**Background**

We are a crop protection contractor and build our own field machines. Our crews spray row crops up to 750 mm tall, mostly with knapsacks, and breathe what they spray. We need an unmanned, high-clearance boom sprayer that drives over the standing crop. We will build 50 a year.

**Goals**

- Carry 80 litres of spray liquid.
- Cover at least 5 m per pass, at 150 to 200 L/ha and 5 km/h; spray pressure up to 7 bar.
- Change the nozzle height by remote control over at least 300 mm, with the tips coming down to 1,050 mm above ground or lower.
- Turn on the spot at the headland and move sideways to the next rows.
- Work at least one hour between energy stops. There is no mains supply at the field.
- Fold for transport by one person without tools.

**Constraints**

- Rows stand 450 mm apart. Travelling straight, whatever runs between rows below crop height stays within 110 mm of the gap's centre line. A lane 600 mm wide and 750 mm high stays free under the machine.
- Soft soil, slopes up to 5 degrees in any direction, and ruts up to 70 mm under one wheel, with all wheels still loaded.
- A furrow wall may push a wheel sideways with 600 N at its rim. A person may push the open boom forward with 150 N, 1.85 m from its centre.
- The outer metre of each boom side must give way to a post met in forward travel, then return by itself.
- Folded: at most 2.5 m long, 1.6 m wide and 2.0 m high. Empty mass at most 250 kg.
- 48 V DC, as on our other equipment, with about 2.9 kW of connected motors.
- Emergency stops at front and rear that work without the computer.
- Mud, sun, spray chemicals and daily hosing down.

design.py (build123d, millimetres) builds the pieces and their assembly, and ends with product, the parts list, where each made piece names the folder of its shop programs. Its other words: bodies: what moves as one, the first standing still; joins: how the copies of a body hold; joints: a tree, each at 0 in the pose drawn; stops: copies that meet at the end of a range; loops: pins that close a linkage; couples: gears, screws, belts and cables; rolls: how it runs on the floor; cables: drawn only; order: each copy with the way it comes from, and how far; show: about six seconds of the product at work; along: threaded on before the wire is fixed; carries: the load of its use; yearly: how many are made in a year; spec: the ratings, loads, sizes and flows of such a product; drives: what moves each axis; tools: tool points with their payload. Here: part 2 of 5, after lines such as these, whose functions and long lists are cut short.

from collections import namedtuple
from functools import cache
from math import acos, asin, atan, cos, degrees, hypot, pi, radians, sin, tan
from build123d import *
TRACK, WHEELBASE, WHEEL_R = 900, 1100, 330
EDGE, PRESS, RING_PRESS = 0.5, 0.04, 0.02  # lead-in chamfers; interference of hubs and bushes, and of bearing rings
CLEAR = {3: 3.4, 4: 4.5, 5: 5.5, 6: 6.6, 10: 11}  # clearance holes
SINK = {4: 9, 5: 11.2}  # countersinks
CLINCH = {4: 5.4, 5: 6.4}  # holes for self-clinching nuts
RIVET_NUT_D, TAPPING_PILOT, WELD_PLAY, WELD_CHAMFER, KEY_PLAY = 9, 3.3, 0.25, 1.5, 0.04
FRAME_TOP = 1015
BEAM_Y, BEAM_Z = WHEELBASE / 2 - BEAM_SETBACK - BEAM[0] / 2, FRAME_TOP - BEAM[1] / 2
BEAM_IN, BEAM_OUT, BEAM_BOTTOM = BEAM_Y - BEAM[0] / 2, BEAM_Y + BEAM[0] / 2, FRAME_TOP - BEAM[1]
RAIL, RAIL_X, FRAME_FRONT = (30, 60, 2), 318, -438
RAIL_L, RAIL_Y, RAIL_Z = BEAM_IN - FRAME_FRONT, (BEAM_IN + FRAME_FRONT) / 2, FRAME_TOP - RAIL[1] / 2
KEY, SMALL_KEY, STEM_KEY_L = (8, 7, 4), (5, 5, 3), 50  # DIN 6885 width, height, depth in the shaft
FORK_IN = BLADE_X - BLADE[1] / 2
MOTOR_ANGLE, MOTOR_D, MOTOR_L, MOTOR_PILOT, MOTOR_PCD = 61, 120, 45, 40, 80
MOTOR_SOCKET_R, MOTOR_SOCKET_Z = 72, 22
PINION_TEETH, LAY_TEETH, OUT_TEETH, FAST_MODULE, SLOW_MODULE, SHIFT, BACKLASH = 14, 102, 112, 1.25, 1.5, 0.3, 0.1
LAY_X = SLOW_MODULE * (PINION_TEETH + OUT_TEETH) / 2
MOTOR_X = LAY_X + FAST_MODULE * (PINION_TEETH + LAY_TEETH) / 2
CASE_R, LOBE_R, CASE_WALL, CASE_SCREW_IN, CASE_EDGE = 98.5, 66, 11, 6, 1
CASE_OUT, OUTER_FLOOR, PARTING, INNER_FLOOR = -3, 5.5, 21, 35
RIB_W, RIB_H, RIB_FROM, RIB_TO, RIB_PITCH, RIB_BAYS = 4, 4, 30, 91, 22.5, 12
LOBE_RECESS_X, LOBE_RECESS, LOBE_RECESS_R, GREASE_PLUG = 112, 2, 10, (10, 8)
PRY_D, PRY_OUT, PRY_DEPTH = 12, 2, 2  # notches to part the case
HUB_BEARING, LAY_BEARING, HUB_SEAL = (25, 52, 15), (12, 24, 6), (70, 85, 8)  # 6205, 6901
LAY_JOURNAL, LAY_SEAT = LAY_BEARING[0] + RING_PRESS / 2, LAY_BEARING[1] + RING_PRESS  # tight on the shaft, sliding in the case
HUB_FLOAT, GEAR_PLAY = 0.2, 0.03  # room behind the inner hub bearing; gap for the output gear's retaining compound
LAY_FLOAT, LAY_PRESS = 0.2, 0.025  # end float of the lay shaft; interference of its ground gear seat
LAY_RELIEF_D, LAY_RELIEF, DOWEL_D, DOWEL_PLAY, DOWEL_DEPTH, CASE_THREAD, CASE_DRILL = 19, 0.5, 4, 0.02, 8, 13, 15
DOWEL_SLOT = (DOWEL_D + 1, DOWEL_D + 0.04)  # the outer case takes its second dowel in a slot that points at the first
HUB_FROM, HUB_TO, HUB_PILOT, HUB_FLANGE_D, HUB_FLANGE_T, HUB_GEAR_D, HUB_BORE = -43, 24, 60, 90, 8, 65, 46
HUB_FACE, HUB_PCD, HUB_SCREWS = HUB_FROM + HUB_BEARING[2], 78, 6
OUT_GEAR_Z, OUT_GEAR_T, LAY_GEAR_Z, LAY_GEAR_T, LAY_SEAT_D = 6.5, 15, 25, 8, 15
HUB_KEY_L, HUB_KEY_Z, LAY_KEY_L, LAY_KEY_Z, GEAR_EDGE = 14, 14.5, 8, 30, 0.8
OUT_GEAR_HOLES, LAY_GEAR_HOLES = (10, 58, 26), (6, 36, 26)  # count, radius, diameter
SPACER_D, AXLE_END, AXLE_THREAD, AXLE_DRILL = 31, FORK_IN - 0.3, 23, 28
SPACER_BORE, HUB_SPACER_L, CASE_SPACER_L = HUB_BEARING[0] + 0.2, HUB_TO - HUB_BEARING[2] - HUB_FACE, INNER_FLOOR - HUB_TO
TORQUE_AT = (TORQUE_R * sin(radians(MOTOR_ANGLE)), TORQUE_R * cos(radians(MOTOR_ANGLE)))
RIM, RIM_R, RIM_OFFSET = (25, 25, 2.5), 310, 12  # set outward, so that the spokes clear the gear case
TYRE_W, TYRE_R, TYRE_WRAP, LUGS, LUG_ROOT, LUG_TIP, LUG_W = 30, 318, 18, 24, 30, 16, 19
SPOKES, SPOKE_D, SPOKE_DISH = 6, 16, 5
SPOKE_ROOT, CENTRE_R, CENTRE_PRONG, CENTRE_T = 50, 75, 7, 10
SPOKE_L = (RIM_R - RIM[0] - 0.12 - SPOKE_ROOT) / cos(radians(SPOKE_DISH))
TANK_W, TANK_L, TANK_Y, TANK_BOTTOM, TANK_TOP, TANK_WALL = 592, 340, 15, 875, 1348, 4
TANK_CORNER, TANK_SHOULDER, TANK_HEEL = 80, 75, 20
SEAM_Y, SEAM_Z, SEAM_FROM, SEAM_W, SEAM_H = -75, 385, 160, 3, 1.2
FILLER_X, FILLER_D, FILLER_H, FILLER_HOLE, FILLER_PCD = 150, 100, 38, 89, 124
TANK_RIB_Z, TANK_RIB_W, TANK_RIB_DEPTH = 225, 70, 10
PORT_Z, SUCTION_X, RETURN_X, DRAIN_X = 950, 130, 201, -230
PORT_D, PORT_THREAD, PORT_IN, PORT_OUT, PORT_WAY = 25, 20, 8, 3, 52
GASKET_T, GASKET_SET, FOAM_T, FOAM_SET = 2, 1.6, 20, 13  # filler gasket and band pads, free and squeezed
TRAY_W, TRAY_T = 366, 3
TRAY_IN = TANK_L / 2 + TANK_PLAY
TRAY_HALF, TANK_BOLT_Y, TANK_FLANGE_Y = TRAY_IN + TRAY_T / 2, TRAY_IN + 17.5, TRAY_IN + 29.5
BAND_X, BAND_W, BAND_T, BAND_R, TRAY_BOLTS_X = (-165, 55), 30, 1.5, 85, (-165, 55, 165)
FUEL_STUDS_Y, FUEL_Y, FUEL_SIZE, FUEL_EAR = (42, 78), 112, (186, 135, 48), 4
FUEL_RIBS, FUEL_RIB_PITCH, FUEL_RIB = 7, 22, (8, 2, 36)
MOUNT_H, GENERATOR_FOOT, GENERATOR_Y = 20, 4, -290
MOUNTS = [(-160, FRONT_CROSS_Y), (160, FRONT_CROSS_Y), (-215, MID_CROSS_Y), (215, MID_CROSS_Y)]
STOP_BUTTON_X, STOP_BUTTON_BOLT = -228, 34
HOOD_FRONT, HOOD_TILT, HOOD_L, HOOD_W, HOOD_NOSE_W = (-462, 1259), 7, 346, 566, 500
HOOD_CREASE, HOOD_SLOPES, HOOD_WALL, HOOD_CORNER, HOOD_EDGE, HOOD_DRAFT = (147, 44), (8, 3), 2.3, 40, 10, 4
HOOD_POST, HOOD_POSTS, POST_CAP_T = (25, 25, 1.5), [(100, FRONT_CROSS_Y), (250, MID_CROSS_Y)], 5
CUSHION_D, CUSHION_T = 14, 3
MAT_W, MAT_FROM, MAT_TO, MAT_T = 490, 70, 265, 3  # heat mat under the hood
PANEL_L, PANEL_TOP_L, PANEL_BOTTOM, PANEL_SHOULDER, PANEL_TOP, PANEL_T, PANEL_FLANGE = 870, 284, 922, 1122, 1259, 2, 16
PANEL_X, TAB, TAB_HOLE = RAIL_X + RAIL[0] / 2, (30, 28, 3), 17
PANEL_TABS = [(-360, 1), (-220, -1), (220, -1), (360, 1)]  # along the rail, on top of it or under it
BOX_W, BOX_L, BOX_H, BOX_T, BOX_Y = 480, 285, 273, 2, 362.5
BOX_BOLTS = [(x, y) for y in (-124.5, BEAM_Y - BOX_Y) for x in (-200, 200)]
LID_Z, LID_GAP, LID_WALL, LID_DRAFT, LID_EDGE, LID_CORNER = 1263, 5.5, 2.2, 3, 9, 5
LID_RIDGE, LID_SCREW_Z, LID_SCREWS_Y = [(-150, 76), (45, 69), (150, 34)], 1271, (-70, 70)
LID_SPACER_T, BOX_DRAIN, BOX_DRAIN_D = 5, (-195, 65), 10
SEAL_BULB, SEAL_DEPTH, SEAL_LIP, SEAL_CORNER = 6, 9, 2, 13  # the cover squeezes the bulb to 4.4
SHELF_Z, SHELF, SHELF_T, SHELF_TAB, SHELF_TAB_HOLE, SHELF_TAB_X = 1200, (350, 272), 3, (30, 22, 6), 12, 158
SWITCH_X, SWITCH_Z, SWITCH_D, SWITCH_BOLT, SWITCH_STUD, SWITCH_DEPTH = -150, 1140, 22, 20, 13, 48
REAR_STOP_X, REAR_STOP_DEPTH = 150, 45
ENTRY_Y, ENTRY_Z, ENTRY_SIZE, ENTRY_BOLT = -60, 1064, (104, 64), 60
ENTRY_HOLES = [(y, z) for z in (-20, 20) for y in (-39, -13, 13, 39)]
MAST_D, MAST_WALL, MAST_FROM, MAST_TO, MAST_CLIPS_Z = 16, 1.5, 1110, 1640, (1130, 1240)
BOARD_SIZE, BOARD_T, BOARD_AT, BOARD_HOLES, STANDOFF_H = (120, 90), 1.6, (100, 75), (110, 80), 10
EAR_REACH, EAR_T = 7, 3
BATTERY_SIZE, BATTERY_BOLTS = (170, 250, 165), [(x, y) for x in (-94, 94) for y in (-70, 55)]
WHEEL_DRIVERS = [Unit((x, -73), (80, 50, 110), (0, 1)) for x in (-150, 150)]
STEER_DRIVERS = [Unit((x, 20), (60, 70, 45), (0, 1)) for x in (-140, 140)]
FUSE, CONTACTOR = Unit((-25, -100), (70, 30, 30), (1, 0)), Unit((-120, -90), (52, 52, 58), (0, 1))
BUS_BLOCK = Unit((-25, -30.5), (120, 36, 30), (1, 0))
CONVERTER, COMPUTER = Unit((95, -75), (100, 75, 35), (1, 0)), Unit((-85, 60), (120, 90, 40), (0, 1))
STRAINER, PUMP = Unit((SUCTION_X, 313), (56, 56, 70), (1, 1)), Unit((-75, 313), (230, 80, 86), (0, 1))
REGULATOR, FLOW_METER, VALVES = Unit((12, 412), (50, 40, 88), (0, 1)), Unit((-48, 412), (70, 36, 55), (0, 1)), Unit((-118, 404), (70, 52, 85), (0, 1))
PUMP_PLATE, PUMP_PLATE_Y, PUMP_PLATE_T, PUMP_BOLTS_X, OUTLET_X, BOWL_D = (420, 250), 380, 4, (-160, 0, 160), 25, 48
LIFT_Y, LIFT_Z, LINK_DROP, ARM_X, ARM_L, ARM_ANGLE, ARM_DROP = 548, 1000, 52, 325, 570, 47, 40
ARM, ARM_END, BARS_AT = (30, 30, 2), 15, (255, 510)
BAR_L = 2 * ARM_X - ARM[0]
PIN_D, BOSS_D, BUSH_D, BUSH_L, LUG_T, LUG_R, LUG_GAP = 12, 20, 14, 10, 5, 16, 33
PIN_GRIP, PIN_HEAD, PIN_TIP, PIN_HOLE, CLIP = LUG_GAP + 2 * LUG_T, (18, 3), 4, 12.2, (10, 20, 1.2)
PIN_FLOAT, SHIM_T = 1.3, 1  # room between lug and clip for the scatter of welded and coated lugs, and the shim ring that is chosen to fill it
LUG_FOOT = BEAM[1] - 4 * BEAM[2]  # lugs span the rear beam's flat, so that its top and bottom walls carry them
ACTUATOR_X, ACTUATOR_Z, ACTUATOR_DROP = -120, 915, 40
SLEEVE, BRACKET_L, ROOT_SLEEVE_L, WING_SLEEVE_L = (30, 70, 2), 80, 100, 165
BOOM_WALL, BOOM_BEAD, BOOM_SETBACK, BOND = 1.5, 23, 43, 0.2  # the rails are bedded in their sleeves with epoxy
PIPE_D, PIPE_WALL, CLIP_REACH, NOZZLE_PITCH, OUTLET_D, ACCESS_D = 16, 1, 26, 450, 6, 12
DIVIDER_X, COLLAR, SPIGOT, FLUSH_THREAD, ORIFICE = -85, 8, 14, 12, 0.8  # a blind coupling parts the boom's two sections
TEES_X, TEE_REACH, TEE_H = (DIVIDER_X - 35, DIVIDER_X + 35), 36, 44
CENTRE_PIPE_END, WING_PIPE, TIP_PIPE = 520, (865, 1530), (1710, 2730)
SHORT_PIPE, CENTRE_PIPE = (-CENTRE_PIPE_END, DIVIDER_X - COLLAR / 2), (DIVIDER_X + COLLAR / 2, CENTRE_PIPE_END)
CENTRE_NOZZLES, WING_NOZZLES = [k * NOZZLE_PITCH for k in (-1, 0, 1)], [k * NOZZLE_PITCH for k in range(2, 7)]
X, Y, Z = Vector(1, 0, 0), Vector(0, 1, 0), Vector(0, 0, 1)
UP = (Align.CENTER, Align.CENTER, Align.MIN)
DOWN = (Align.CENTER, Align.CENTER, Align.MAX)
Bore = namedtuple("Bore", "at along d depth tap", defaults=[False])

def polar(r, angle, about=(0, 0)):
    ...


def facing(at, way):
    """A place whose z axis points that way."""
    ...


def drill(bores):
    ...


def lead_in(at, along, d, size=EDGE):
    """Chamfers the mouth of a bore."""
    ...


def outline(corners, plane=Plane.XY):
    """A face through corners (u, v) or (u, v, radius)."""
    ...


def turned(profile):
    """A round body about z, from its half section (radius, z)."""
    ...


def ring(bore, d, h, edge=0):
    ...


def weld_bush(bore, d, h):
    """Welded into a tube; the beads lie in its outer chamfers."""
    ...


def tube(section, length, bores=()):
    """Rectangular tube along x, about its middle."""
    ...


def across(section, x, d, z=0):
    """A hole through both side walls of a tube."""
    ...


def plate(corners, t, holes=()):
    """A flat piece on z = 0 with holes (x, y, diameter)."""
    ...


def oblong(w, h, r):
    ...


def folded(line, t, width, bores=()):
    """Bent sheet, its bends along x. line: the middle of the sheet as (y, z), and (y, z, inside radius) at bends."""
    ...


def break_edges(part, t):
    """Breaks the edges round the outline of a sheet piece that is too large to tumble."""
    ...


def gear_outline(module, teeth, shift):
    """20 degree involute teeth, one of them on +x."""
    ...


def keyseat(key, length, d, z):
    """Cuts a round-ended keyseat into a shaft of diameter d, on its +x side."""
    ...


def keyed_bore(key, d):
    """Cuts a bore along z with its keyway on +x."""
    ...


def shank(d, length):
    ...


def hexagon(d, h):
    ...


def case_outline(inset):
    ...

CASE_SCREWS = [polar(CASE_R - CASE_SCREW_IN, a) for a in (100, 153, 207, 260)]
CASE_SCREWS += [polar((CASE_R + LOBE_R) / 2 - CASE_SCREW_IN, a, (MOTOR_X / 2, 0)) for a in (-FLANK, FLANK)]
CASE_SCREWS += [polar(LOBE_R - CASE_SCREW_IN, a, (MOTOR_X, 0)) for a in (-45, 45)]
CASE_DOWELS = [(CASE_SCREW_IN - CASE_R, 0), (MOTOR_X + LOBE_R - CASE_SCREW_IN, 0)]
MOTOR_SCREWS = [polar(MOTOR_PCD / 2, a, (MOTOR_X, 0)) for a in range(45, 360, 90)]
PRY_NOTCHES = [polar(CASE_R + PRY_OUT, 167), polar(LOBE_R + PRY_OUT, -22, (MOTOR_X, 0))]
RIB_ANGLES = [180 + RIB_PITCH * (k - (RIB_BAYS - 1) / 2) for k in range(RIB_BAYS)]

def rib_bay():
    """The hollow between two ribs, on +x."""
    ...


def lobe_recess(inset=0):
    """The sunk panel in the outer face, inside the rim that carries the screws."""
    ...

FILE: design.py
def make_outer_case():
    with BuildPart() as part:
        extrude(Plane.XY.offset(CASE_OUT) * case_outline(0), PARTING - CASE_OUT, dir=Z)
        chamfer(part.faces().sort_by(Axis.Z)[0].edges(), CASE_EDGE)
        extrude(Plane.XY.offset(OUTER_FLOOR) * case_outline(CASE_WALL), PARTING, dir=Z, mode=Mode.SUBTRACT)
        extrude(Pos(0, 0, CASE_OUT) * lobe_recess(), LOBE_RECESS, dir=Z, mode=Mode.SUBTRACT)
        Hole(HUB_SEAL[1] / 2)
        drill([Bore((MOTOR_X, 0, OUTER_FLOOR), -Z, GREASE_PLUG[0], OUTER_FLOOR - CASE_OUT)] + [Bore((x, y, PARTING), -Z, PRY_D, PRY_DEPTH) for x, y in PRY_NOTCHES])
        drill([Bore((LAY_X, 0, OUTER_FLOOR), -Z, LAY_SEAT, LAY_BEARING[2]), Bore((LAY_X, 0, OUTER_FLOOR), -Z, LAY_RELIEF_D, LAY_BEARING[2] + LAY_RELIEF)])
        lead_in((LAY_X, 0, OUTER_FLOOR), -Z, LAY_SEAT)
        lead_in((0, 0, CASE_OUT), Z, HUB_SEAL[1])
        drill([Bore((*CASE_DOWELS[0], PARTING), -Z, DOWEL_D + DOWEL_PLAY, DOWEL_DEPTH)])
        with BuildSketch(Plane.XY.offset(PARTING)), Locations(CASE_DOWELS[1]):
            SlotOverall(*DOWEL_SLOT)
        extrude(amount=-DOWEL_DEPTH, mode=Mode.SUBTRACT)
        with Locations(Plane.XY.offset(CASE_OUT).reverse()), Locations(*[(x, -y) for x, y in CASE_SCREWS]):
            CounterSinkHole(CLEAR[4] / 2, SINK[4] / 2, counter_sink_angle=90)
    return part.part


def make_inner_case():
    with BuildPart() as part:
        extrude(Plane.XY.offset(PARTING) * case_outline(0), FORK_IN - PARTING, dir=Z)
        chamfer(part.faces().sort_by(Axis.Z)[-1].edges(), CASE_EDGE)
        extrude(Plane.XY.offset(PARTING) * case_outline(CASE_WALL), INNER_FLOOR - PARTING, dir=Z, mode=Mode.SUBTRACT)
        for angle in RIB_ANGLES:
            extrude(Pos(0, 0, FORK_IN) * Rot(0, 0, angle) * rib_bay(), RIB_H, dir=-Z, mode=Mode.SUBTRACT)
        Hole(HUB_BEARING[0] / 2)
        drill([Bore((LAY_X, 0, INNER_FLOOR), Z, d, LAY_BEARING[2] + LAY_FLOAT + relief) for d, relief in ((LAY_SEAT, 0), (LAY_RELIEF_D, LAY_RELIEF))])
        drill([Bore((MOTOR_X, 0, INNER_FLOOR), Z, MOTOR_PILOT, FORK_IN), Bore((*TORQUE_AT, INNER_FLOOR), Z, 10, FORK_IN)])
        lead_in((LAY_X, 0, INNER_FLOOR), Z, LAY_SEAT)
        lead_in((0, 0, INNER_FLOOR), Z, HUB_BEARING[0])
        lead_in((MOTOR_X, 0, FORK_IN), -Z, MOTOR_PILOT)
        drill(Bore((x, y, PARTING), Z, DOWEL_D, DOWEL_DEPTH) for x, y in CASE_DOWELS)
        drill(Bore((x, y, PARTING), Z, d, depth) for x, y in CASE_SCREWS for d, depth in ((4, CASE_THREAD), (3.3, CASE_DRILL)))
        with Locations(Plane.XY.offset(INNER_FLOOR).reverse()), Locations(*MOTOR_SCREWS):
            CounterSinkHole(CLEAR[5] / 2, SINK[5] / 2, depth=FORK_IN - INNER_FLOOR, counter_sink_angle=90)
    return part.part


def make_wheel_motor():
    """Flat brushless motor; its flange is on z = 0, and the gland of its lead points up."""
    r = MOTOR_D / 2
    with BuildPart() as part:
        add(turned([(0, -4), (MOTOR_PILOT / 2 - 0.5, -4), (MOTOR_PILOT / 2 - 0.02, -3.5), (MOTOR_PILOT / 2 - 0.02, 0), (r, 0), (r, MOTOR_L, 5), (0, MOTOR_L)]))
        with Locations(facing((0, 0, MOTOR_SOCKET_Z), (*polar(1, 90 - MOTOR_ANGLE), 0))):
            Cylinder(8, MOTOR_SOCKET_R, align=UP)
        drill([Bore((0, 0, -4), Z, 12.2, 8), Bore((0, 0, 4), Z, 62, MOTOR_L - 12)])
        drill(Bore((x - MOTOR_X, y, 0), Z, 5, 10) for x, y in MOTOR_SCREWS)
    return part.part


def make_wheel_rotor():
    """The motor's rotor, sold with the pinion cut on its shaft."""
    with BuildPart() as part:
        add(turned([(0, -10), (6, -10), (6, 4.2), (30.5, 4.2), (30.5, MOTOR_L - 8.2), (0, MOTOR_L - 8.2)]))
        extrude(Plane.XY.offset(-10) * gear_outline(FAST_MODULE, PINION_TEETH, SHIFT), FORK_IN - 10 - LAY_GEAR_Z + 1, dir=-Z)
    return part.part


def gear_wheel(module, teeth, t, bore, key, holes):
    count, radius, d = holes
    with BuildPart() as part:
        extrude(gear_outline(module, teeth, -SHIFT), t, dir=Z)
        keyed_bore(key, bore)
        lead_in((0, 0, 0), Z, bore, GEAR_EDGE)
        lead_in((0, 0, t), -Z, bore, GEAR_EDGE)
        with PolarLocations(radius, count, start_angle=180 / count):
            Hole(d / 2)
    return part.part


def make_output_gear():
    return gear_wheel(SLOW_MODULE, OUT_TEETH, OUT_GEAR_T, HUB_GEAR_D, KEY, OUT_GEAR_HOLES)


def make_lay_gear():
    return gear_wheel(FAST_MODULE, LAY_TEETH, LAY_GEAR_T, LAY_SEAT_D, SMALL_KEY, LAY_GEAR_HOLES)


def lay_shaft_profile(pinion_r):
    journal, seat, ends = LAY_JOURNAL / 2, (LAY_SEAT_D + LAY_PRESS) / 2, (OUTER_FLOOR - LAY_BEARING[2], INNER_FLOOR + LAY_BEARING[2])
    return [(journal - 0.4, ends[0]), (journal, ends[0] + 0.4), (journal, OUTER_FLOOR), (seat, OUTER_FLOOR), (seat, OUT_GEAR_Z), (pinion_r, OUT_GEAR_Z), (pinion_r, LAY_GEAR_Z),
            (seat, LAY_GEAR_Z, GEAR_EDGE), (seat, INNER_FLOOR - 0.4), (seat - 0.4, INNER_FLOOR), (journal, INNER_FLOOR), (journal, ends[1] - 0.4), (journal - 0.4, ends[1])]


def make_lay_shaft():
    side = lay_shaft_profile(LAY_SEAT_D / 2 + 1.2)
    with BuildPart() as part:
        add(turned(side + [(0, side[-1][1]), (0, side[0][1])]))
        extrude(Plane.XY.offset(OUT_GEAR_Z) * gear_outline(SLOW_MODULE, PINION_TEETH, SHIFT), LAY_GEAR_Z - OUT_GEAR_Z, dir=Z)
        keyseat(SMALL_KEY, LAY_KEY_L, LAY_SEAT_D, LAY_KEY_Z)
    return part.part


HUB_HOLES = [Bore((*polar(HUB_PCD / 2, 360 * (k + 0.5) / HUB_SCREWS), HUB_FACE), (0, 0, 1), 6, HUB_FLANGE_T, True) for k in range(HUB_SCREWS)]


def hub_profiles():
    pilot, flange, seal, gear, seat, back = HUB_PILOT / 2, HUB_FLANGE_D / 2, HUB_SEAL[0] / 2, (HUB_GEAR_D - GEAR_PLAY) / 2, (HUB_BEARING[1] - RING_PRESS) / 2, HUB_FACE + HUB_FLANGE_T
    outside = [(pilot - 0.8, HUB_FROM), (pilot, HUB_FROM + 0.8), (pilot, HUB_FACE), (flange, HUB_FACE), (flange, back), (seal, back), (seal, OUT_GEAR_Z - 1.5), (seal - 0.6, OUT_GEAR_Z),
               (gear, OUT_GEAR_Z), (gear, HUB_TO - 1), (gear - 0.5, HUB_TO)]
    floor = HUB_TO - HUB_BEARING[2] - HUB_FLOAT
    inside = [(seat + 0.5, HUB_FROM), (seat, HUB_FROM + 0.5), (seat, HUB_FACE), (HUB_BORE / 2, HUB_FACE), (HUB_BORE / 2, floor), (seat, floor), (seat, HUB_TO - 0.5), (seat + 0.5, HUB_TO)]
    return outside, inside


def make_hub():
    outside, inside = hub_profiles()
    with BuildPart() as part:
        add(turned(outside + inside[::-1]))
        keyseat(KEY, HUB_KEY_L, HUB_GEAR_D, HUB_KEY_Z)
        drill(HUB_HOLES)
    return part.part


def axle_profile():
    r = HUB_BEARING[0] / 2 - 0.005
    return [(SPACER_D / 2, -FORK_IN), (SPACER_D / 2, HUB_FROM), (r, HUB_FROM), (r, AXLE_END - 1), (r - 0.6, AXLE_END)]


def make_axle():
    with BuildPart() as part:
        add(turned(axle_profile() + [(0, AXLE_END), (0, -FORK_IN)]))
        for at, way in ((-FORK_IN, Z), (AXLE_END, -Z)):
            with Locations(facing((0, 0, at), way)):
                add(turned([(0, 0), (5, 0), (5, AXLE_THREAD), (4.25, AXLE_THREAD), (4.25, AXLE_DRILL), (0, AXLE_DRILL + 1.6)]), mode=Mode.SUBTRACT)
    return part.part


def make_hub_spacer():
    return ring(SPACER_BORE, SPACER_D, HUB_SPACER_L, EDGE)


def make_case_spacer():
    return ring(SPACER_BORE, SPACER_D, CASE_SPACER_L, EDGE)


# ---------------------------------------------------------------- Wheel
CENTRE_HOLES = [Bore((*hole.at[:2], CENTRE_T), (0, 0, -1), CLEAR[6], CENTRE_T) for hole in HUB_HOLES]


def make_wheel_centre():
    """A star; each spoke lies in the slot of an arm and is welded along both prongs, on both faces."""
    slot, spread = SPOKE_D + WELD_PLAY, degrees(atan((SPOKE_D / 2 + CENTRE_PRONG) / CENTRE_R))
    tip, arms = CENTRE_R / cos(radians(spread)), [360 * k / SPOKES for k in range(SPOKES)]
    corners = [c for a in arms for c in ((*polar(tip, a - spread), 3), (*polar(tip, a + spread), 3), (*polar(SPOKE_ROOT, a + 180 / SPOKES), 15))]
    with BuildPart() as part:
        add(plate(corners, CENTRE_T, [(0, 0, HUB_PILOT + 0.3)]))
        drill(CENTRE_HOLES)
        with PolarLocations(CENTRE_R, SPOKES):
            Box(2 * (CENTRE_R - SPOKE_ROOT), slot, 2 * CENTRE_T, mode=Mode.SUBTRACT)
        fillet(part.edges().filter_by(Axis.Z).filter_by(lambda e: abs(hypot(e.center().X, e.center().Y) - hypot(CENTRE_R, slot / 2)) < 0.01), 1.5)
    return part.part


def make_spoke():
    """Along x; both ends are cut to the wheel's dish."""
    with BuildPart() as part:
        Cylinder(SPOKE_D / 2, 3 * SPOKE_L, rotation=(0, 90, 0))
        way = Vector(cos(radians(SPOKE_DISH)), 0, -sin(radians(SPOKE_DISH)))
        split(bisect_by=Plane((0, 0, 0), z_dir=way))
        split(bisect_by=Plane((SPOKE_L, 0, 0), z_dir=-way))
    return part.part


def rim_form(inset):
    """The rim's outside, or with inset its inside."""
    w, h, wall = RIM
    return turned([(RIM_R - w / 2 + x, z, r) for x, z, r in oblong(w - 2 * inset, h - 2 * inset, 2 * wall - inset)])


def make_rim():
    with BuildPart() as part:
        add(rim_form(0))
        add(rim_form(RIM[2]), mode=Mode.SUBTRACT)
    return part.part


def make_tyre():
    """Solid rubber, vulcanised on to the rim's tread and flanks, with lugs that stand left and right by turns."""
    tip = (WHEEL_R**2 - (LUG_TIP / 2) ** 2) ** 0.5
    lug = outline([(TYRE_R - 6, -LUG_ROOT / 2 - 3), (tip, -LUG_TIP / 2), (tip, LUG_TIP / 2), (TYRE_R - 6, LUG_ROOT / 2 + 3)])
    flank = [(RIM_R - TYRE_WRAP, RIM[1] / 2), (RIM_R - TYRE_WRAP, TYRE_W / 2, 2), (TYRE_R, TYRE_W / 2, 4)]
    with BuildPart() as part:
        add(turned(flank + [(r, -z, *rest) for r, z, *rest in flank[::-1]]))
        add(rim_form(0), mode=Mode.SUBTRACT)
        for side in (1, -1):
            with BuildSketch(Plane.XY.offset(side * (TYRE_W / 2 - LUG_W))), PolarLocations(0, LUGS, start_angle=(1 - side) * 90 / LUGS):
                add(lug)
            extrude(amount=LUG_W, dir=Z * side)
    return part.part


# ---------------------------------------------------------------- Tank
TANK_H = TANK_TOP - TANK_BOTTOM
FILLER_SCREWS = [polar(FILLER_PCD / 2, a, (FILLER_X, 0)) for a in range(45, 360, 90)]
TANK_HOLES = [Bore((FILLER_X, 0, TANK_H), (0, 0, -1), FILLER_HOLE, 8)] + [Bore((x, y, TANK_H), (0, 0, -1), RIVET_NUT_D, 8) for x, y in FILLER_SCREWS]
TANK_HOLES += [Bore((x, TANK_L / 2, PORT_Z - TANK_BOTTOM), (0, -1, 0), PORT_D, 14) for x in (SUCTION_X, RETURN_X)] + [Bore((DRAIN_X, 0, 0), (0, 0, 1), PORT_D, 8)]
TRAY_LINE = [(-TANK_FLANGE_Y, TRAY_T / 2), (-TRAY_HALF, TRAY_T / 2, 4), (-TRAY_HALF, TANK_BOTTOM - FRAME_TOP - TRAY_T / 2, 4)]
TRAY_LINE += [(-c[0], *c[1:]) for c in TRAY_LINE[::-1]]
BAND_TOP = TANK_TOP + FOAM_SET - FRAME_TOP - TRAY_T + BAND_T
BAND_LINE = [(-TANK_FLANGE_Y, BAND_T / 2), (-TRAY_IN - BAND_T / 2, BAND_T / 2, 2), (-TRAY_IN - BAND_T / 2, BAND_TOP - BAND_T / 2, BAND_R)]
BAND_LINE += [(-c[0], *c[1:]) for c in BAND_LINE[::-1]]


def tank_form(inset):
    with BuildPart() as part:
        with BuildSketch(Plane.XY.offset(inset)):
            RectangleRounded(TANK_W - 2 * inset, TANK_L - 2 * inset, TANK_CORNER - inset)
        extrude(amount=TANK_H - 2 * inset)
        fillet(part.faces().sort_by(Axis.Z)[-1].edges(), TANK_SHOULDER - inset)
        fillet(part.faces().sort_by(Axis.Z)[0].edges(), TANK_HEEL - inset)
        radius = (TANK_RIB_W**2 / 4 + TANK_RIB_DEPTH**2) / (2 * TANK_RIB_DEPTH)
        with Locations(*[(0, s * (TANK_L / 2 + radius - TANK_RIB_DEPTH), TANK_RIB_Z) for s in (-1, 1)]):
            Cylinder(radius + inset, 2 * TANK_W, rotation=(0, 90, 0), mode=Mode.SUBTRACT)
    return part.part


def tank_skin():
    """The tank's outside, with a bead round it and one up each end, where the mould parts."""
    with BuildPart() as part:
        with Locations((0, 0, SEAM_Z)):
            Box(2 * TANK_W, 2 * TANK_L, SEAM_W)
        with Locations((0, SEAM_Y, SEAM_FROM)), GridLocations(TANK_W, 0, 2, 1):
            Box(1.5 * TANK_SHOULDER, SEAM_W, TANK_H, align=UP)
        add(tank_form(-SEAM_H), mode=Mode.INTERSECT)
        add(tank_form(0))
    return part.part


def make_tank():
    with BuildPart() as part:
        add(tank_skin())
        add(tank_form(TANK_WALL), mode=Mode.SUBTRACT)
        drill(TANK_HOLES)
    return part.part


def make_tank_tray():
    bolts = [Bore((x, s * TANK_BOLT_Y, 0), Z, CLEAR[6], TRAY_T) for x in TRAY_BOLTS_X for s in (-1, 1)]
    ports = [Bore((x, TRAY_HALF - TRAY_T, PORT_Z - FRAME_TOP), Y, PORT_WAY, 2 * TRAY_T) for x in (SUCTION_X, RETURN_X)]
    with BuildPart() as part:
        add(folded(TRAY_LINE, TRAY_T, TRAY_W, bolts + ports))
        break_edges(part, TRAY_T)
    return part.part


def make_tank_band():
    bolts = [Bore((0, s * TANK_BOLT_Y, 0), Z, CLEAR[6], BAND_T) for s in (-1, 1)]
    with BuildPart() as part:
        add(folded(BAND_LINE, BAND_T, BAND_W, bolts + [Bore((0, y, BAND_TOP), -Z, 5, BAND_T) for y in FUEL_STUDS_Y]))
        break_edges(part, BAND_T)
    return part.part


def make_band_pad():
    return plate(oblong(BAND_W, 2 * (TRAY_IN - BAND_R) - 4, 2), FOAM_T)


def foam_pad(size):
    return plate(oblong(*size[:2], 2), size[2])


def make_filler_gasket():
    with BuildPart() as part:
        add(ring(FILLER_HOLE, FILLER_D + 36, GASKET_T))
        with Locations(*[(x - FILLER_X, y) for x, y in FILLER_SCREWS]):
            Hole(CLEAR[6] / 2)
    return part.part


def make_filler_ring():
    r, spigot = FILLER_D / 2, FILLER_HOLE / 2 - 0.3
    with BuildPart() as part:
        add(turned([(spigot - 3, -6), (spigot, -6), (spigot, 0), (r + 18, 0), (r + 18, 3), (r + 5, 3), (r + 5, FILLER_H), (r - 2, FILLER_H), (spigot - 3, 6)]))
        with Locations(*[(x - FILLER_X, y) for x, y in FILLER_SCREWS]):
            Hole(CLEAR[6] / 2)
    return part.part


def make_filler_lid():
    r = FILLER_D / 2
    with BuildPart() as part:
        add(turned([(0, FILLER_H), (r + 5, FILLER_H), (r + 5, 16), (r + 14, 16), (r + 22, 24, 4), (r + 22, 42, 6), (r - 20, 50), (r - 34, 50), (r - 34, 58, 2), (0, 58)]))
        with PolarLocations(r + 26, 12):
            Cylinder(7, 200, mode=Mode.SUBTRACT)
    return part.part


def make_tank_boss():
    r, bore = PORT_D / 2, PORT_THREAD / 2
    return turned([(bore, -PORT_IN), (r, -PORT_IN), (r, 0), (r + 2.5, 0), (r + 2.5, PORT_OUT), (bore, PORT_OUT)])


def port_fitting(hose=0):
    """A hose tail of this size, or with none a plug; it screws into a tank boss."""
    with BuildPart() as part:
        add(hexagon(16, 6))
        Cylinder(PORT_THREAD / 2, PORT_IN + PORT_OUT, align=DOWN)
        if hose:
            add(turned([(0, 6), (hose / 2, 6), (hose / 2, 30), (hose / 2 - 1, 32), (0, 32)]))
            Hole(3 * hose / 8)
    return part.part


def make_fuel_tank():
    w, length, h = FUEL_SIZE
    ears = [(s * (BAND_X[1] - BAND_X[0]) / 2, TANK_Y + y - FUEL_Y) for s in (-1, 1) for y in FUEL_STUDS_Y]
    with BuildPart() as part:
        extrude(outline(oblong(w, length, 14)), h)
        fillet(part.faces().sort_by(Axis.Z)[-1].edges(), 7)
        with GridLocations(FUEL_RIB_PITCH, length, FUEL_RIBS, 2):
            Box(FUEL_RIB[0], 2 * FUEL_RIB[1], FUEL_RIB[2], align=UP)
        with Locations((0, 0, 2)):
            Box(w - 16, length - 16, h - 5, align=UP, mode=Mode.SUBTRACT)
        with BuildSketch(), Locations(*[(0, y) for _, y in ears[:2]]):
            SlotCenterToCenter(2 * ears[2][0], 18)
        extrude(amount=FUEL_EAR)
        with Locations(*ears):
            Hole(CLEAR[5] / 2)
    return part.part


def make_fuel_cap():
    return turned([(0, 0), (17, 0), (17, 9, 2), (0, 9)])


# ---------------------------------------------------------------- Generator and hood
def make_rubber_mount():
    return turned([(0, -11), (3, -11), (3, 0), (15, 0), (15, 2), (13, MOUNT_H / 2), (15, MOUNT_H - 2), (15, MOUNT_H), (3, MOUNT_H), (3, MOUNT_H - 10), (0, MOUNT_H - 10)])


def make_generator():
    """Engine and alternator on one crankshaft along x, on a foot plate."""
    feet, crank = [(x, y - GENERATOR_Y) for x, y in MOUNTS], Location((0, 0, 95), (0, 90, 0))
    with BuildPart() as part:
        with BuildSketch():
            for front, rear in zip(feet[:2], feet[2:]):
                SlotCenterPoint([(u + v) / 2 for u, v in zip(front, rear)], front, 30)
            Rectangle(360, 90)
        extrude(amount=GENERATOR_FOOT)
        with Locations((15, 0, GENERATOR_FOOT)):
            add(plate(oblong(150, 170, 25), 170))
        add(crank * turned([(0, -215), (70, -215), (86, -200), (86, -60), (60, -60), (60, 90), (90, 90), (90, 185, 15), (62, 185), (62, 222, 12), (0, 222)]))
        with Locations((15, 0, 170)):
            Cylinder(34, 84, align=UP)
        for z in range(182, 250, 12):
            with Locations((15, 0, z)):
                add(plate(oblong(110, 110, 16), 4))
        with Locations((-125, 10, 218)):
            add(Rot(0, 90, 0) * turned([(0, -75), (32, -75, 10), (32, 65, 10), (11, 65), (11, 125), (0, 125)]))
        with Locations(facing((-190, 10, 204), -X)):  # the tail pipe, in its guard, ends 40 beyond the hood's rim and as far under it
            add(ring(14, 18, 135))
            add(turned([(9, 0), (14, 0), (14, 135), (13, 135), (13, 12), (9, 12)]))
        with Locations((0, -85, 92)):
            Cylinder(16, 30, rotation=(90, 0, 0), align=UP)
        with Locations(*feet):
            Hole(CLEAR[6] / 2, GENERATOR_FOOT)
    return part.part


def make_air_filter():
    with BuildPart() as part:
        with BuildSketch():
            SlotOverall(72, 46, rotation=90)
        extrude(amount=30)
        fillet(part.faces().sort_by(Axis.Z)[-1].edges(), 10)
    return part.part


def make_stop_box():
    with BuildPart() as part:
        add(plate(oblong(2 * STOP_BUTTON_BOLT + 12, 20, 5), EAR_T, [(s * STOP_BUTTON_BOLT, 0, 4.5) for s in (-1, 1)]))
        add(plate(oblong(54, 38, 6), 38))
    return part.part


def make_stop_button():
    return turned([(0, 0), (13, 0), (13, 16), (25, 16), (25, 28, 6), (8, 34), (0, 34)])


def make_rear_stop_button():
    """Its collar is on z = 0, against the outside of the box's wall."""
    return turned([(0, -12), (SWITCH_D / 2, -12), (SWITCH_D / 2, 0), (15, 0), (15, 6), (12, 8), (12, 18), (20, 18), (20, 29, 6), (7, 34), (0, 34)])


def make_rear_stop_contact():
    with BuildPart() as part:
        extrude(outline(oblong(36, 40, 4)), REAR_STOP_DEPTH, dir=-Z)
        drill([Bore((0, 0, 0), -Z, SWITCH_D, 13)])
    return part.part


HOOD_AT = Location((0, *HOOD_FRONT), (HOOD_TILT, 0, 0))


def hood_side(inset, past=0):
    """The hood's roof line, seen from the side."""
    (y, z), (nose, back), end = HOOD_CREASE, [tan(radians(a)) for a in HOOD_SLOPES], HOOD_L + past
    return outline([(-20, -past), (end + 90, -past), (end + 90, z + back * (end + 90 - y) - inset), (y, z - inset, 300 - inset), (-20, z - nose * (y + 20) - inset)], Plane.YZ)


def hood_form(inset, past=0):
    """The hood's outside, or with inset its inside; past carries it on below the rim and behind the open end."""
    y, end = HOOD_CREASE[0], HOOD_L + past
    plan = outline([(-HOOD_NOSE_W / 2, 0, HOOD_CORNER), (HOOD_NOSE_W / 2, 0, HOOD_CORNER), (HOOD_W / 2, y, 200), (HOOD_W / 2, end + 80), (-HOOD_W / 2, end + 80), (-HOOD_W / 2, y, 200)])
    with BuildPart() as part:
        with BuildSketch(Plane.XY.offset(-past)):
            add(plan)
            if inset or past:
                offset(amount=past * tan(radians(HOOD_DRAFT)) - inset, kind=Kind.INTERSECTION)
        extrude(amount=80 + past, taper=HOOD_DRAFT)
        extrude(hood_side(inset, past), HOOD_W, both=True, mode=Mode.INTERSECT)
        top = part.faces().filter_by(lambda f: f.normal_at().Z > 0.9)
        fillet([e for e in top.edges() if (abs(e.center().X) > 1 or e.center().Y < 20) and e.center().Y < end], HOOD_EDGE - inset)
        split(bisect_by=Plane((0, end, 0), z_dir=-Y))
    return part.part


def post_top(k):
    """Height of the front (0) or rear (1) hood posts, whose ends follow the hood's slope."""
    crease, slope = (HOOD_AT * Pos(0, *HOOD_CREASE)).position, radians(HOOD_TILT + HOOD_SLOPES[k])
    return crease.Z + (HOOD_POSTS[k][1] - crease.Y) * tan(slope) - (HOOD_WALL + CUSHION_T + POST_CAP_T) / cos(slope)


HOOD_SEATS = [Location((s * x, y, post_top(k)), (HOOD_TILT + HOOD_SLOPES[k], 0, 0)) for k, (x, y) in enumerate(HOOD_POSTS) for s in (-1, 1)]
HOOD_TOPS = [Plane(HOOD_AT.inverse() * seat * Pos(0, 0, POST_CAP_T + CUSHION_T + HOOD_WALL + 0.1)) for seat in HOOD_SEATS]
HOOD_HOLES = [Bore(tuple(top.origin), tuple(-top.z_dir), 6, 6) for top in HOOD_TOPS]
POST_CAP_HOLES = [Bore((0, 0, POST_CAP_T), (0, 0, -1), 5, POST_CAP_T, True)]


def make_hood():
    with BuildPart() as part:
        add(hood_form(0))
        add(hood_form(HOOD_WALL, 5), mode=Mode.SUBTRACT)
        drill(HOOD_HOLES)
    return part.part


def make_heat_mat():
    """Stuck under the hood, over cylinder and muffler."""
    with BuildPart() as part:
        extrude(hood_side(HOOD_WALL), MAT_W / 2, both=True)
        extrude(hood_side(HOOD_WALL + MAT_T, 5), MAT_W, both=True, mode=Mode.SUBTRACT)
        split(bisect_by=Plane((0, MAT_FROM, 0), z_dir=Y))
        split(bisect_by=Plane((0, MAT_TO, 0), z_dir=-Y))
    return part.part


def hood_post(k):
    length, slope = post_top(k) - FRAME_TOP, radians(HOOD_TILT + HOOD_SLOPES[k])
    with BuildPart() as part:
        with Locations((length / 2 + 10, 0)):
            add(tube(HOOD_POST, length + 20))
        split(bisect_by=Plane((length, 0, 0), z_dir=(-cos(slope), sin(slope), 0)))
    return part.part


def make_front_hood_post():
    return hood_post(0)


def make_rear_hood_post():
    return hood_post(1)


def make_post_cap():
    with BuildPart() as part:
        add(plate(oblong(HOOD_POST[0], HOOD_POST[1] + 1, 3), POST_CAP_T))
        drill(POST_CAP_HOLES)
    return part.part


PANEL_LINE = [(PANEL_FLANGE, PANEL_BOTTOM + PANEL_T / 2), (-PANEL_T / 2, PANEL_BOTTOM + PANEL_T / 2, 2), (-PANEL_T / 2, PANEL_TOP - PANEL_T / 2, 2), (PANEL_FLANGE, PANEL_TOP - PANEL_T / 2)]

PANEL_STUDS = [(y, RAIL_Z + up * (RAIL[1] / 2 + TAB_HOLE)) for y, up in PANEL_TABS]


def make_panel_tab():
    w, h, t = TAB
    return plate([(-w / 2, 0), (w / 2, 0), (w / 2, h, 8), (-w / 2, h, 8)], t, [(0, TAB_HOLE, CLEAR[6])])


def make_side_panel():
    """Along x, its inner face on y = 0; top and bottom edges are folded inward."""
    half, top, fold = PANEL_L / 2, PANEL_TOP_L / 2, PANEL_TOP - 3 * PANEL_T
    with BuildPart() as part:
        add(folded(PANEL_LINE, PANEL_T, PANEL_L, [Bore((y, 0, z), -Y, 5, PANEL_T) for y, z in PANEL_STUDS]))
        for s in (-1, 1):
            corner = outline([(s * half, PANEL_SHOULDER), (s * top, fold), (s * top, PANEL_TOP + 1), (s * half, PANEL_TOP + 1)], Plane.XZ)
            extrude(corner, 2 * PANEL_FLANGE, both=True, mode=Mode.SUBTRACT)
        break_edges(part, PANEL_T)
    return part.part


# ---------------------------------------------------------------- Control box
def ears(unit):
    """Where a bought unit's two screws stand."""
    (x, y), (u, v) = unit.at, unit.ears
    return [(x + s * u * (unit.size[0] / 2 + EAR_REACH), y + s * v * (unit.size[1] / 2 + EAR_REACH)) for s in (-1, 1)]


BOX_LINE = [(BOX_T - BOX_L / 2, BOX_T / 2), ((BOX_L - BOX_T) / 2, BOX_T / 2, 2), ((BOX_L - BOX_T) / 2, BOX_H)]
BOX_HALF = BOX_L / 2 - BOX_T
SHELF_BOLTS = [(u * SHELF_TAB_X, v * (BOX_HALF - SHELF_TAB_HOLE)) for u in (-1, 1) for v in (-1, 1)]
SHELF_TAB_HOLES = [Bore((0, -SHELF_TAB_HOLE, SHELF_TAB[2]), (0, 0, -1), 5, SHELF_TAB[2], True)]
FLOOR_SCREWS = [p for unit in WHEEL_DRIVERS + STEER_DRIVERS for p in ears(unit)]
SHELF_SCREWS = [p for unit in (FUSE, CONTACTOR, CONVERTER, COMPUTER, BUS_BLOCK) for p in ears(unit)]
PUMP_SCREWS = [p for unit in (STRAINER, PUMP, REGULATOR, FLOW_METER, VALVES) for p in ears(unit)]
BOARD_POSTS = [(u * BOARD_HOLES[0] / 2, v * BOARD_HOLES[1] / 2) for u in (-1, 1) for v in (-1, 1)]
LID_HALF = BOX_W / 2 + LID_SPACER_T + LID_WALL
LID_HOLES = [Bore((s * (LID_HALF + 1), y, LID_SCREW_Z - LID_Z), (-s, 0, 0), 6, 8) for s in (-1, 1) for y in LID_SCREWS_Y]


def make_box():
    """Floor and rear wall."""
    floor = [(*p, CLEAR[6]) for p in BOX_BOLTS] + [(*p, CLINCH[5]) for p in BATTERY_BOLTS] + [(*p, CLINCH[4]) for p in FLOOR_SCREWS] + [(*BOX_DRAIN, BOX_DRAIN_D)]
    row = [(x, SWITCH_D + 0.5) for x in (SWITCH_X, REAR_STOP_X)] + [(SWITCH_X + s * SWITCH_BOLT, CLEAR[4]) for s in (-1, 1)]
    switch = [Bore((x, BOX_L / 2, SWITCH_Z - FRAME_TOP), -Y, d, BOX_T) for x, d in row]
    mast = [Bore((0, BOX_L / 2, z - FRAME_TOP), -Y, CLEAR[6], BOX_T) for z in MAST_CLIPS_Z]
    return folded(BOX_LINE, BOX_T, BOX_W - 2 * BOX_T, [Bore((x, y, 0), Z, d, BOX_T) for x, y, d in floor] + switch + mast)


def make_box_front():
    half = BOX_W / 2 - BOX_T
    return plate([(-half, 0), (half, 0), (half, BOX_H), (-half, BOX_H)], BOX_T)


def make_box_side():
    half, z = BOX_L / 2, ENTRY_Z - FRAME_TOP
    holes = [(y, LID_SCREW_Z - FRAME_TOP, CLINCH[5]) for y in LID_SCREWS_Y] + [(ENTRY_Y + s * ENTRY_BOLT, z, CLINCH[4]) for s in (-1, 1)]
    with BuildPart() as part:
        add(plate([(-half, 0), (half, 0, 4), (half, BOX_H), (-half, BOX_H)], BOX_T, holes))
        with BuildSketch(), Locations((ENTRY_Y, z)):
            RectangleRounded(*ENTRY_SIZE, 6)
        extrude(amount=BOX_T, mode=Mode.SUBTRACT)
    return part.part


def make_shelf_tab():
    """Welded to the box's wall at y = 0."""
    w, length, t = SHELF_TAB
    with BuildPart() as part:
        add(plate([(-w / 2, 0), (-w / 2, -length, 6), (w / 2, -length, 6), (w / 2, 0)], t))
        drill(SHELF_TAB_HOLES)
    return part.part


def make_shelf():
    """Four screws from above free it, and the battery under it."""
    holes = [(*p, CLINCH[4]) for p in SHELF_SCREWS] + [(*p, CLEAR[6]) for p in SHELF_BOLTS]
    return plate(oblong(*SHELF, 8), SHELF_T, holes + [(BOARD_AT[0] + x, BOARD_AT[1] + y, 4.2) for x, y in BOARD_POSTS])


def lid_form(grow, past=0):
    """The box cover's inside, or with grow its outside; past carries it on below the rim."""
    out = LID_GAP + grow + past * tan(radians(LID_DRAFT))
    (y0, z0), (y1, z1), (y2, z2) = [(y, z + grow) for y, z in LID_RIDGE]
    side = outline([(y0 - 20, -past), (y2 + 20, -past), (y2 + 20, z2 + 20 * (z2 - z1) / (y2 - y1)), (y1, z1, 120 + grow), (y0 - 20, z0 - 20 * (z1 - z0) / (y1 - y0))], Plane.YZ)
    with BuildPart() as part:
        with BuildSketch(Plane.XY.offset(-past)):
            RectangleRounded(BOX_W + 2 * out, BOX_L + 2 * out, LID_CORNER + out)
        extrude(amount=90 + past, taper=LID_DRAFT)
        extrude(side, BOX_W, both=True, mode=Mode.INTERSECT)
        top = part.faces().filter_by(lambda f: f.normal_at().Z > 0.9)
        fillet([e for e in top.edges() if abs(e.center().X) > 1 or abs(e.center().Y) > BOX_L / 2 - 5], LID_EDGE - 3 + grow)
    return part.part


def make_box_cover():
    with BuildPart() as part:
        add(lid_form(LID_WALL))
        add(lid_form(0, 5), mode=Mode.SUBTRACT)
        drill(LID_HOLES)
    return part.part


def make_box_seal():
    """Grips the rim of the box, which is on z = 0; the cover's skirt slides down over its bulb."""
    with BuildPart() as part:
        with BuildSketch(Plane.XY.offset(-SEAL_DEPTH)):
            RectangleRounded(BOX_W + 2 * SEAL_BULB, BOX_L + 2 * SEAL_BULB, SEAL_CORNER)
        extrude(amount=SEAL_DEPTH + SEAL_LIP)
        chamfer(part.faces().sort_by(Axis.Z)[-1].edges(), SEAL_BULB / 2)
        Box(BOX_W - 2 * (BOX_T + SEAL_LIP), BOX_L - 2 * (BOX_T + SEAL_LIP), 4 * SEAL_DEPTH, mode=Mode.SUBTRACT)
        with BuildSketch():
            Rectangle(BOX_W, BOX_L)
            Rectangle(BOX_W - 2 * BOX_T, BOX_L - 2 * BOX_T, mode=Mode.SUBTRACT)
        extrude(amount=-SEAL_DEPTH, mode=Mode.SUBTRACT)
    return part.part


def make_box_drain():
    """Pushed in from below; it lets condensate out and the box breathe."""
    r = BOX_DRAIN_D / 2 + 0.2
    return turned([(1, -9), (3, -9), (r, -2), (r + 3, -2), (r + 3, 0), (r, 0), (r, BOX_T), (3, BOX_T)])


def make_entry_plate():
    return plate(oblong(2 * ENTRY_BOLT + 14, ENTRY_SIZE[1] + 12, 8), 5, [(y, z, 8.6) for y, z in ENTRY_HOLES] + [(s * ENTRY_BOLT, 0, 4.5) for s in (-1, 1)])


def footed(unit):
    """The ear strip of a bought unit."""
    screws = [(x - unit.at[0], y - unit.at[1]) for x, y in ears(unit)]
    return plate(oblong(2 * screws[1][0] + 12, 2 * screws[1][1] + 12, 4), EAR_T, [(*p, 4.5) for p in screws])


def make_cased_unit(unit, fins=0):
    """A driver, converter, fuse or bus block, or computer in its case."""
    w, length, h = unit.size
    with BuildPart() as part:
        add(footed(unit))
        add(plate(oblong(w, length, 4), h))
        if fins:
            with Locations((0, 0, h)), GridLocations(w / (fins + 1), 0, fins, 1):
                Box(w / (fins + 1) - 3, length, 8, align=DOWN, mode=Mode.SUBTRACT)
    return part.part


def make_contactor():
    d, _, h = CONTACTOR.size
    with BuildPart() as part:
        add(footed(CONTACTOR))
        Cylinder(d / 2, h - 12, align=UP)
        with Locations((-13, 0), (13, 0)):
            Cylinder(4, h, align=UP)
    return part.part


def make_battery():
    w, length, h = BATTERY_SIZE
    with BuildPart() as part:
        add(plate(oblong(w, length, 10), h))
        fillet(part.faces().sort_by(Axis.Z)[-1].edges(), 4)
        with BuildSketch(), Locations(*[(0, y) for _, y in BATTERY_BOLTS[:2]]):
            RectangleRounded(2 * BATTERY_BOLTS[2][0] + 14, 20, 4)
        extrude(amount=EAR_T)
        with Locations(*BATTERY_BOLTS):
            Hole(CLEAR[5] / 2)
    return part.part


def make_main_switch():
    """Its face is on z = 0, against the inside of the wall; the key stands out through it."""
    with BuildPart() as part:
        extrude(outline(oblong(52, 52, 8)), SWITCH_DEPTH - 12, dir=-Z)
        with Locations((-SWITCH_STUD, 0), (SWITCH_STUD, 0)):
            Cylinder(4, SWITCH_DEPTH, align=DOWN)
        Cylinder(SWITCH_D / 2, 12, align=UP)
        extrude(outline(oblong(SWITCH_D - 2, 6, 2)), 32, dir=Z)
        drill(Bore((s * SWITCH_BOLT, 0, 0), -Z, 4, 8) for s in (-1, 1))
    return part.part


def make_output_board():
    return plate(oblong(*BOARD_SIZE, 3), BOARD_T, [(x, y, 3.2) for x, y in BOARD_POSTS])


def make_mast():
    return ring(MAST_D - 2 * MAST_WALL, MAST_D, MAST_TO - MAST_FROM)


def make_mast_grommet():
    r = MAST_D / 2 - MAST_WALL + 0.2
    return turned([(2.6, -3), (MAST_D / 2, -3), (MAST_D / 2, 0), (r, 0), (r, 8), (2.6, 8)])


def make_antenna():
    r = MAST_D / 2 + 0.05
    with BuildPart() as part:
        add(turned([(r, -18), (r + 3, -18), (r + 3, 14), (0, 14), (0, 0), (r, 0)]))
        with Locations(Location((0, 14, 12), (28, 0, 0))):
            add(plate(oblong(44, 52, 8), 48))
        with Locations((0, 8, 50)):
            Cone(3, 1.5, 80, align=UP)
    return part.part


# ---------------------------------------------------------------- Liquid system
def make_pump_plate():
    holes = [(*p, CLINCH[4]) for p in PUMP_SCREWS] + [(x, BEAM_Y, CLEAR[6]) for x in PUMP_BOLTS_X] + [(*STRAINER.at, BOWL_D + 4)]
    with BuildPart() as part:
        add(plate(oblong(*PUMP_PLATE, 15), PUMP_PLATE_T, [(x, y - PUMP_PLATE_Y, d) for x, y, d in holes]))
        break_edges(part, PUMP_PLATE_T)
    return part.part


def barbs(ports):
    """Adds hose tails (x, y, way, diameter) at the height of the tank's ports."""
    for x, y, way, d in ports:
        with Locations(facing((x, y, PORT_Z - BEAM_BOTTOM), way)):
            Cylinder(d / 2, 22, align=UP)


def make_strainer():
    """Its bowl hangs through the pump plate and screws off from below; the tap's knob is on +x."""
    d, _, h = STRAINER.size
    with BuildPart() as part:
        add(footed(STRAINER))
        add(turned([(0, -18), (BOWL_D / 2, -18, 4), (BOWL_D / 2, 0), (d / 2, 0), (d / 2, h, 6), (0, h)]))
        with Locations(facing((0, 0, PORT_Z - BEAM_BOTTOM), X)):
            add(turned([(0, 0), (8, 0), (8, d / 2 + 12), (17, d / 2 + 12), (17, d / 2 + 24, 3), (0, d / 2 + 24)]))
        barbs([(0, 4 - d / 2, -Y, 19), (4 - d / 2, 0, -X, 19)])
    return part.part


def make_pump():
    length, d, h = PUMP.size
    with BuildPart() as part:
        add(footed(PUMP))
        Box(110, 50, 16, align=UP)
        add(Location((0, 0, h - d / 2), (0, 90, 0)) * turned([(0, -length / 2), (d / 2 - 2, -length / 2, 6), (d / 2 - 2, length / 2 - 55), (d / 2, length / 2 - 55), (d / 2, length / 2, 8), (0, length / 2)]))
        barbs([(length / 2 - 4, 0, X, 19), (OUTLET_X - PUMP.at[0], d / 2 - 8, Y, 10)])
    return part.part


def make_regulator():
    w, length, h = REGULATOR.size
    with BuildPart() as part:
        add(footed(REGULATOR))
        add(plate(oblong(w, length, 5), h - 36))
        Cylinder(15, h, align=UP)
        barbs([(OUTLET_X - REGULATOR.at[0], 6 - length / 2, -Y, 10), (w / 2 - 2, 0, X, 10)])
    return part.part


def make_boom_valves():
    """Two section valves, for the right and the left half of the boom."""
    w, length, h = VALVES.size
    with BuildPart() as part:
        add(footed(VALVES))
        add(plate(oblong(w, length, 5), h - 35))
        with GridLocations(0, length / 2, 1, 2):
            Cylinder(10, h, align=UP)
        barbs([(2 - w / 2, k * length / 4, -X, 8) for k in (-1, 1)])
    return part.part


def pipe_outlets(span):
    """A hole under each nozzle and behind each tee that stands between the pipe's ends."""
    middle, on = sum(span) / 2, lambda places: [x for x in places if span[0] < x < span[1]]
    nozzles = [Bore((x - middle, 0, -PIPE_D / 2), (0, 0, 1), OUTLET_D, 5) for x in on(CENTRE_NOZZLES + WING_NOZZLES)]
    return nozzles + [Bore((x - middle, -PIPE_D / 2, 0), (0, 1, 0), OUTLET_D, 5) for x in on(TEES_X)]


def spray_pipe(span):
    """Along x, about its middle."""
    with BuildPart() as part:
        with BuildSketch(Plane.YZ):
            Circle(PIPE_D / 2)
            Circle(PIPE_D / 2 - PIPE_WALL, mode=Mode.SUBTRACT)
        extrude(amount=(span[1] - span[0]) / 2, both=True)
        drill(pipe_outlets(span))
    return part.part


def make_centre_pipe():
    return spray_pipe(CENTRE_PIPE)


def make_short_centre_pipe():
    return spray_pipe(SHORT_PIPE)


def make_wing_pipe():
    return spray_pipe(WING_PIPE)


def make_tip_pipe():
    return spray_pipe(TIP_PIPE)


def make_pipe_clip():
    """Round a pipe along x, with a tapped foot on +z."""
    with BuildPart() as part:
        Cylinder(PIPE_D / 2 + 4, 16, rotation=(0, 90, 0))
        Cylinder(7, CLIP_REACH, align=UP)
        drill([Bore((-10, 0, 0), X, PIPE_D, 20), Bore((0, 0, CLIP_REACH), -Z, 6, 14)])
    return part.part


def make_nozzle():
    """Clamp-on body with drip stop, bayonet cap and flat-fan tip."""
    with BuildPart() as part:
        Cylinder(PIPE_D / 2 + 4, 22, rotation=(0, 90, 0))
        add(turned([(0, 0), (8, 0), (8, -46), (13, -46), (13, -62), (5, -62), (4, -70), (0, -70)]))
        with Locations(facing((0, 0, -30), Y)):
            add(turned([(0, 0), (7, 0), (7, 14), (12, 14), (12, 28, 2), (0, 28)]))
        drill([Bore((-12, 0, 0), X, PIPE_D, 24), Bore((0, 0, 0), -Z, OUTLET_D, 60), Bore((0, 0, 0), -Z, ORIFICE, 70)])
    return part.part


def make_pipe_tee():
    """Clamp-on body with an elbow and an upright hose tail."""
    with BuildPart() as part:
        Cylinder(PIPE_D / 2 + 4, 22, rotation=(0, 90, 0))
        Cylinder(7, TEE_REACH + 8, rotation=(90, 0, 0), align=UP)
        with Locations((0, -TEE_REACH)):
            add(turned([(0, 0), (6, 0), (6, TEE_H - 18), (4.2, TEE_H - 18), (4.2, TEE_H), (0, TEE_H)]))
        drill([Bore((-12, 0, 0), X, PIPE_D, 24), Bore((0, 0, 0), -Y, OUTLET_D + 1, TEE_REACH + 4), Bore((0, -TEE_REACH, 0), Z, OUTLET_D, TEE_H)])
    return part.part


PIPE_FITTING = [(PIPE_D / 2 - PIPE_WALL, -SPIGOT), (PIPE_D / 2 - PIPE_WALL, 0), (PIPE_D / 2, 0), (PIPE_D / 2, COLLAR)]  # spigot and collar


def make_hose_tail():
    return turned([(3, -SPIGOT), *PIPE_FITTING, (4.2, COLLAR), (4.2, 24), (3.6, 26), (3, 26)])


def make_pipe_divider():
    return turned([(0, -SPIGOT), *PIPE_FITTING, *[(r, COLLAR - z) for r, z in PIPE_FITTING[1::-1]], (0, COLLAR + SPIGOT)])


def make_pipe_socket():
    r = FLUSH_THREAD / 2
    return turned([(r - 1, -SPIGOT), *PIPE_FITTING, (r, COLLAR), (r, -4), (r - 1, -4)])


def make_pipe_plug():
    """Screwed out, it lets rinse water flush its whole section of the boom."""
    with BuildPart() as part:
        add(hexagon(10, 6))
        add(turned(shank(FLUSH_THREAD, 10) + [(FLUSH_THREAD / 2, 0), (0, 0)]))
    return part.part


def make_hose_joiner():
    """With both its clamps, round the hose."""
    return turned([(6, -14), (9, -14), (9, -4), (7.5, -4), (7.5, 4), (9, 4), (9, 14), (6, 14)])


# ---------------------------------------------------------------- Boom lift
ARM_HOLES = [across(ARM, s * ARM_L / 2, BOSS_D + WELD_PLAY) for s in (-1, 1)]
LUG_REACH, BOOM_LUG_REACH = LIFT_Y - BEAM_OUT, BOOM_SETBACK - SLEEVE[0] / 2


def actuator_line(angle):
    """From the actuator's lower pin to its upper one, with the arms at this angle."""
    y, z = polar(ACTUATOR_DROP, angle - 90, polar(BARS_AT[0], angle, (0, LIFT_Z - ACTUATOR_Z)))
    return Vector(0, y, z)


ACTUATOR_L = actuator_line(ARM_ANGLE).length
STROKE = ACTUATOR_L - actuator_line(ARM_ANGLE - ARM_DROP).length


def make_lift_arm():
    return tube(ARM, ARM_L + 2 * ARM_END, ARM_HOLES)


def make_lift_bar():
    return tube(ARM, BAR_L)


def make_hinge_boss():
    return weld_bush(BUSH_D, BOSS_D, ARM[0])


def make_hinge_bush():
    r, seat = PIN_D / 2 + 0.02, (BUSH_D + PRESS) / 2
    return turned([(r, 1), (10, 1), (10, 0), (seat, 0), (seat, 1 - BUSH_L), (r, 1 - BUSH_L)])


def hinge_pin_profile():
    r, (head, h), end = PIN_D / 2 - 0.02, PIN_HEAD, PIN_GRIP + PIN_FLOAT + CLIP[2] + PIN_TIP
    return [(head / 2 - 0.5, -h), (head / 2, 0.5 - h), (head / 2, 0), (r, 0), (r, end - 1), (r - 1, end)]


PIN_GROOVE = (PIN_GRIP + PIN_FLOAT, PIN_GRIP + PIN_FLOAT + CLIP[2] + 0.05)


def make_hinge_pin():
    side = hinge_pin_profile()
    with BuildPart() as part:
        add(turned(side + [(0, side[-1][1]), (0, side[0][1])]))
        with Locations((0, 0, PIN_GROOVE[0])):
            add(ring(CLIP[0], 2 * PIN_D, PIN_GROOVE[1] - PIN_GROOVE[0]), mode=Mode.SUBTRACT)
    return part.part


def lug(reach, low, high):
    """A pin hole at the origin; the foot lies on x = -reach, from low to high."""
    return plate([(-reach, low), (LUG_R, -LUG_R, 11), (LUG_R, LUG_R, 11), (-reach, high)], LUG_T, [(0, 0, PIN_HOLE)])


def beam_foot(pin_z):
    """The ends of a lug's foot on the rear beam, from the height of its pin."""
    return [BEAM_Z + s * LUG_FOOT / 2 - pin_z for s in (-1, 1)]


def make_arm_lug():
    low, high = beam_foot(LIFT_Z)
    return plate([(-LUG_REACH, low), (LUG_R, -LUG_R, 16), (LUG_R, LUG_R, 14), (-LUG_R, LUG_R, 10), (-LUG_REACH, high)], LUG_T, [(0, 0, PIN_HOLE)])


def make_link_foot():
    return lug(LUG_REACH, *beam_foot(LIFT_Z - LINK_DROP))


def make_actuator_foot():
    low, high = beam_foot(ACTUATOR_Z)
    return plate([(-LUG_REACH, low), (-LUG_R, -LUG_R, 10), (LUG_R, -LUG_R, 14), (LUG_R, LUG_R, 16), (-LUG_REACH, high)], LUG_T, [(0, 0, PIN_HOLE)])


def make_actuator_lug():
    reach = ACTUATOR_DROP - ARM[1] / 2
    return plate([(-reach, -11), (-10, -LUG_R, 10), (LUG_R, -LUG_R, 14), (LUG_R, LUG_R, 14), (-10, LUG_R, 10), (-reach, 11)], LUG_T, [(0, 0, PIN_HOLE)])


def make_boom_lug():
    return lug(BOOM_LUG_REACH, -30, 30)


def make_link_lug():
    corners = [(-BOOM_LUG_REACH, LINK_DROP - 30), (-LUG_R, -LUG_R, 12), (LUG_R, -LUG_R, 14), (LUG_R, LUG_R, 20), (-BOOM_LUG_REACH, LINK_DROP + 25)]
    return plate(corners, LUG_T, [(0, 0, PIN_HOLE)])


def actuator_eye(z):
    with Locations((0, 0, z)):
        Cylinder(11, LUG_GAP - 0.6, rotation=(0, 90, 0))
    drill([Bore((-LUG_GAP, 0, z), X, PIN_D + 0.05, 2 * LUG_GAP)])
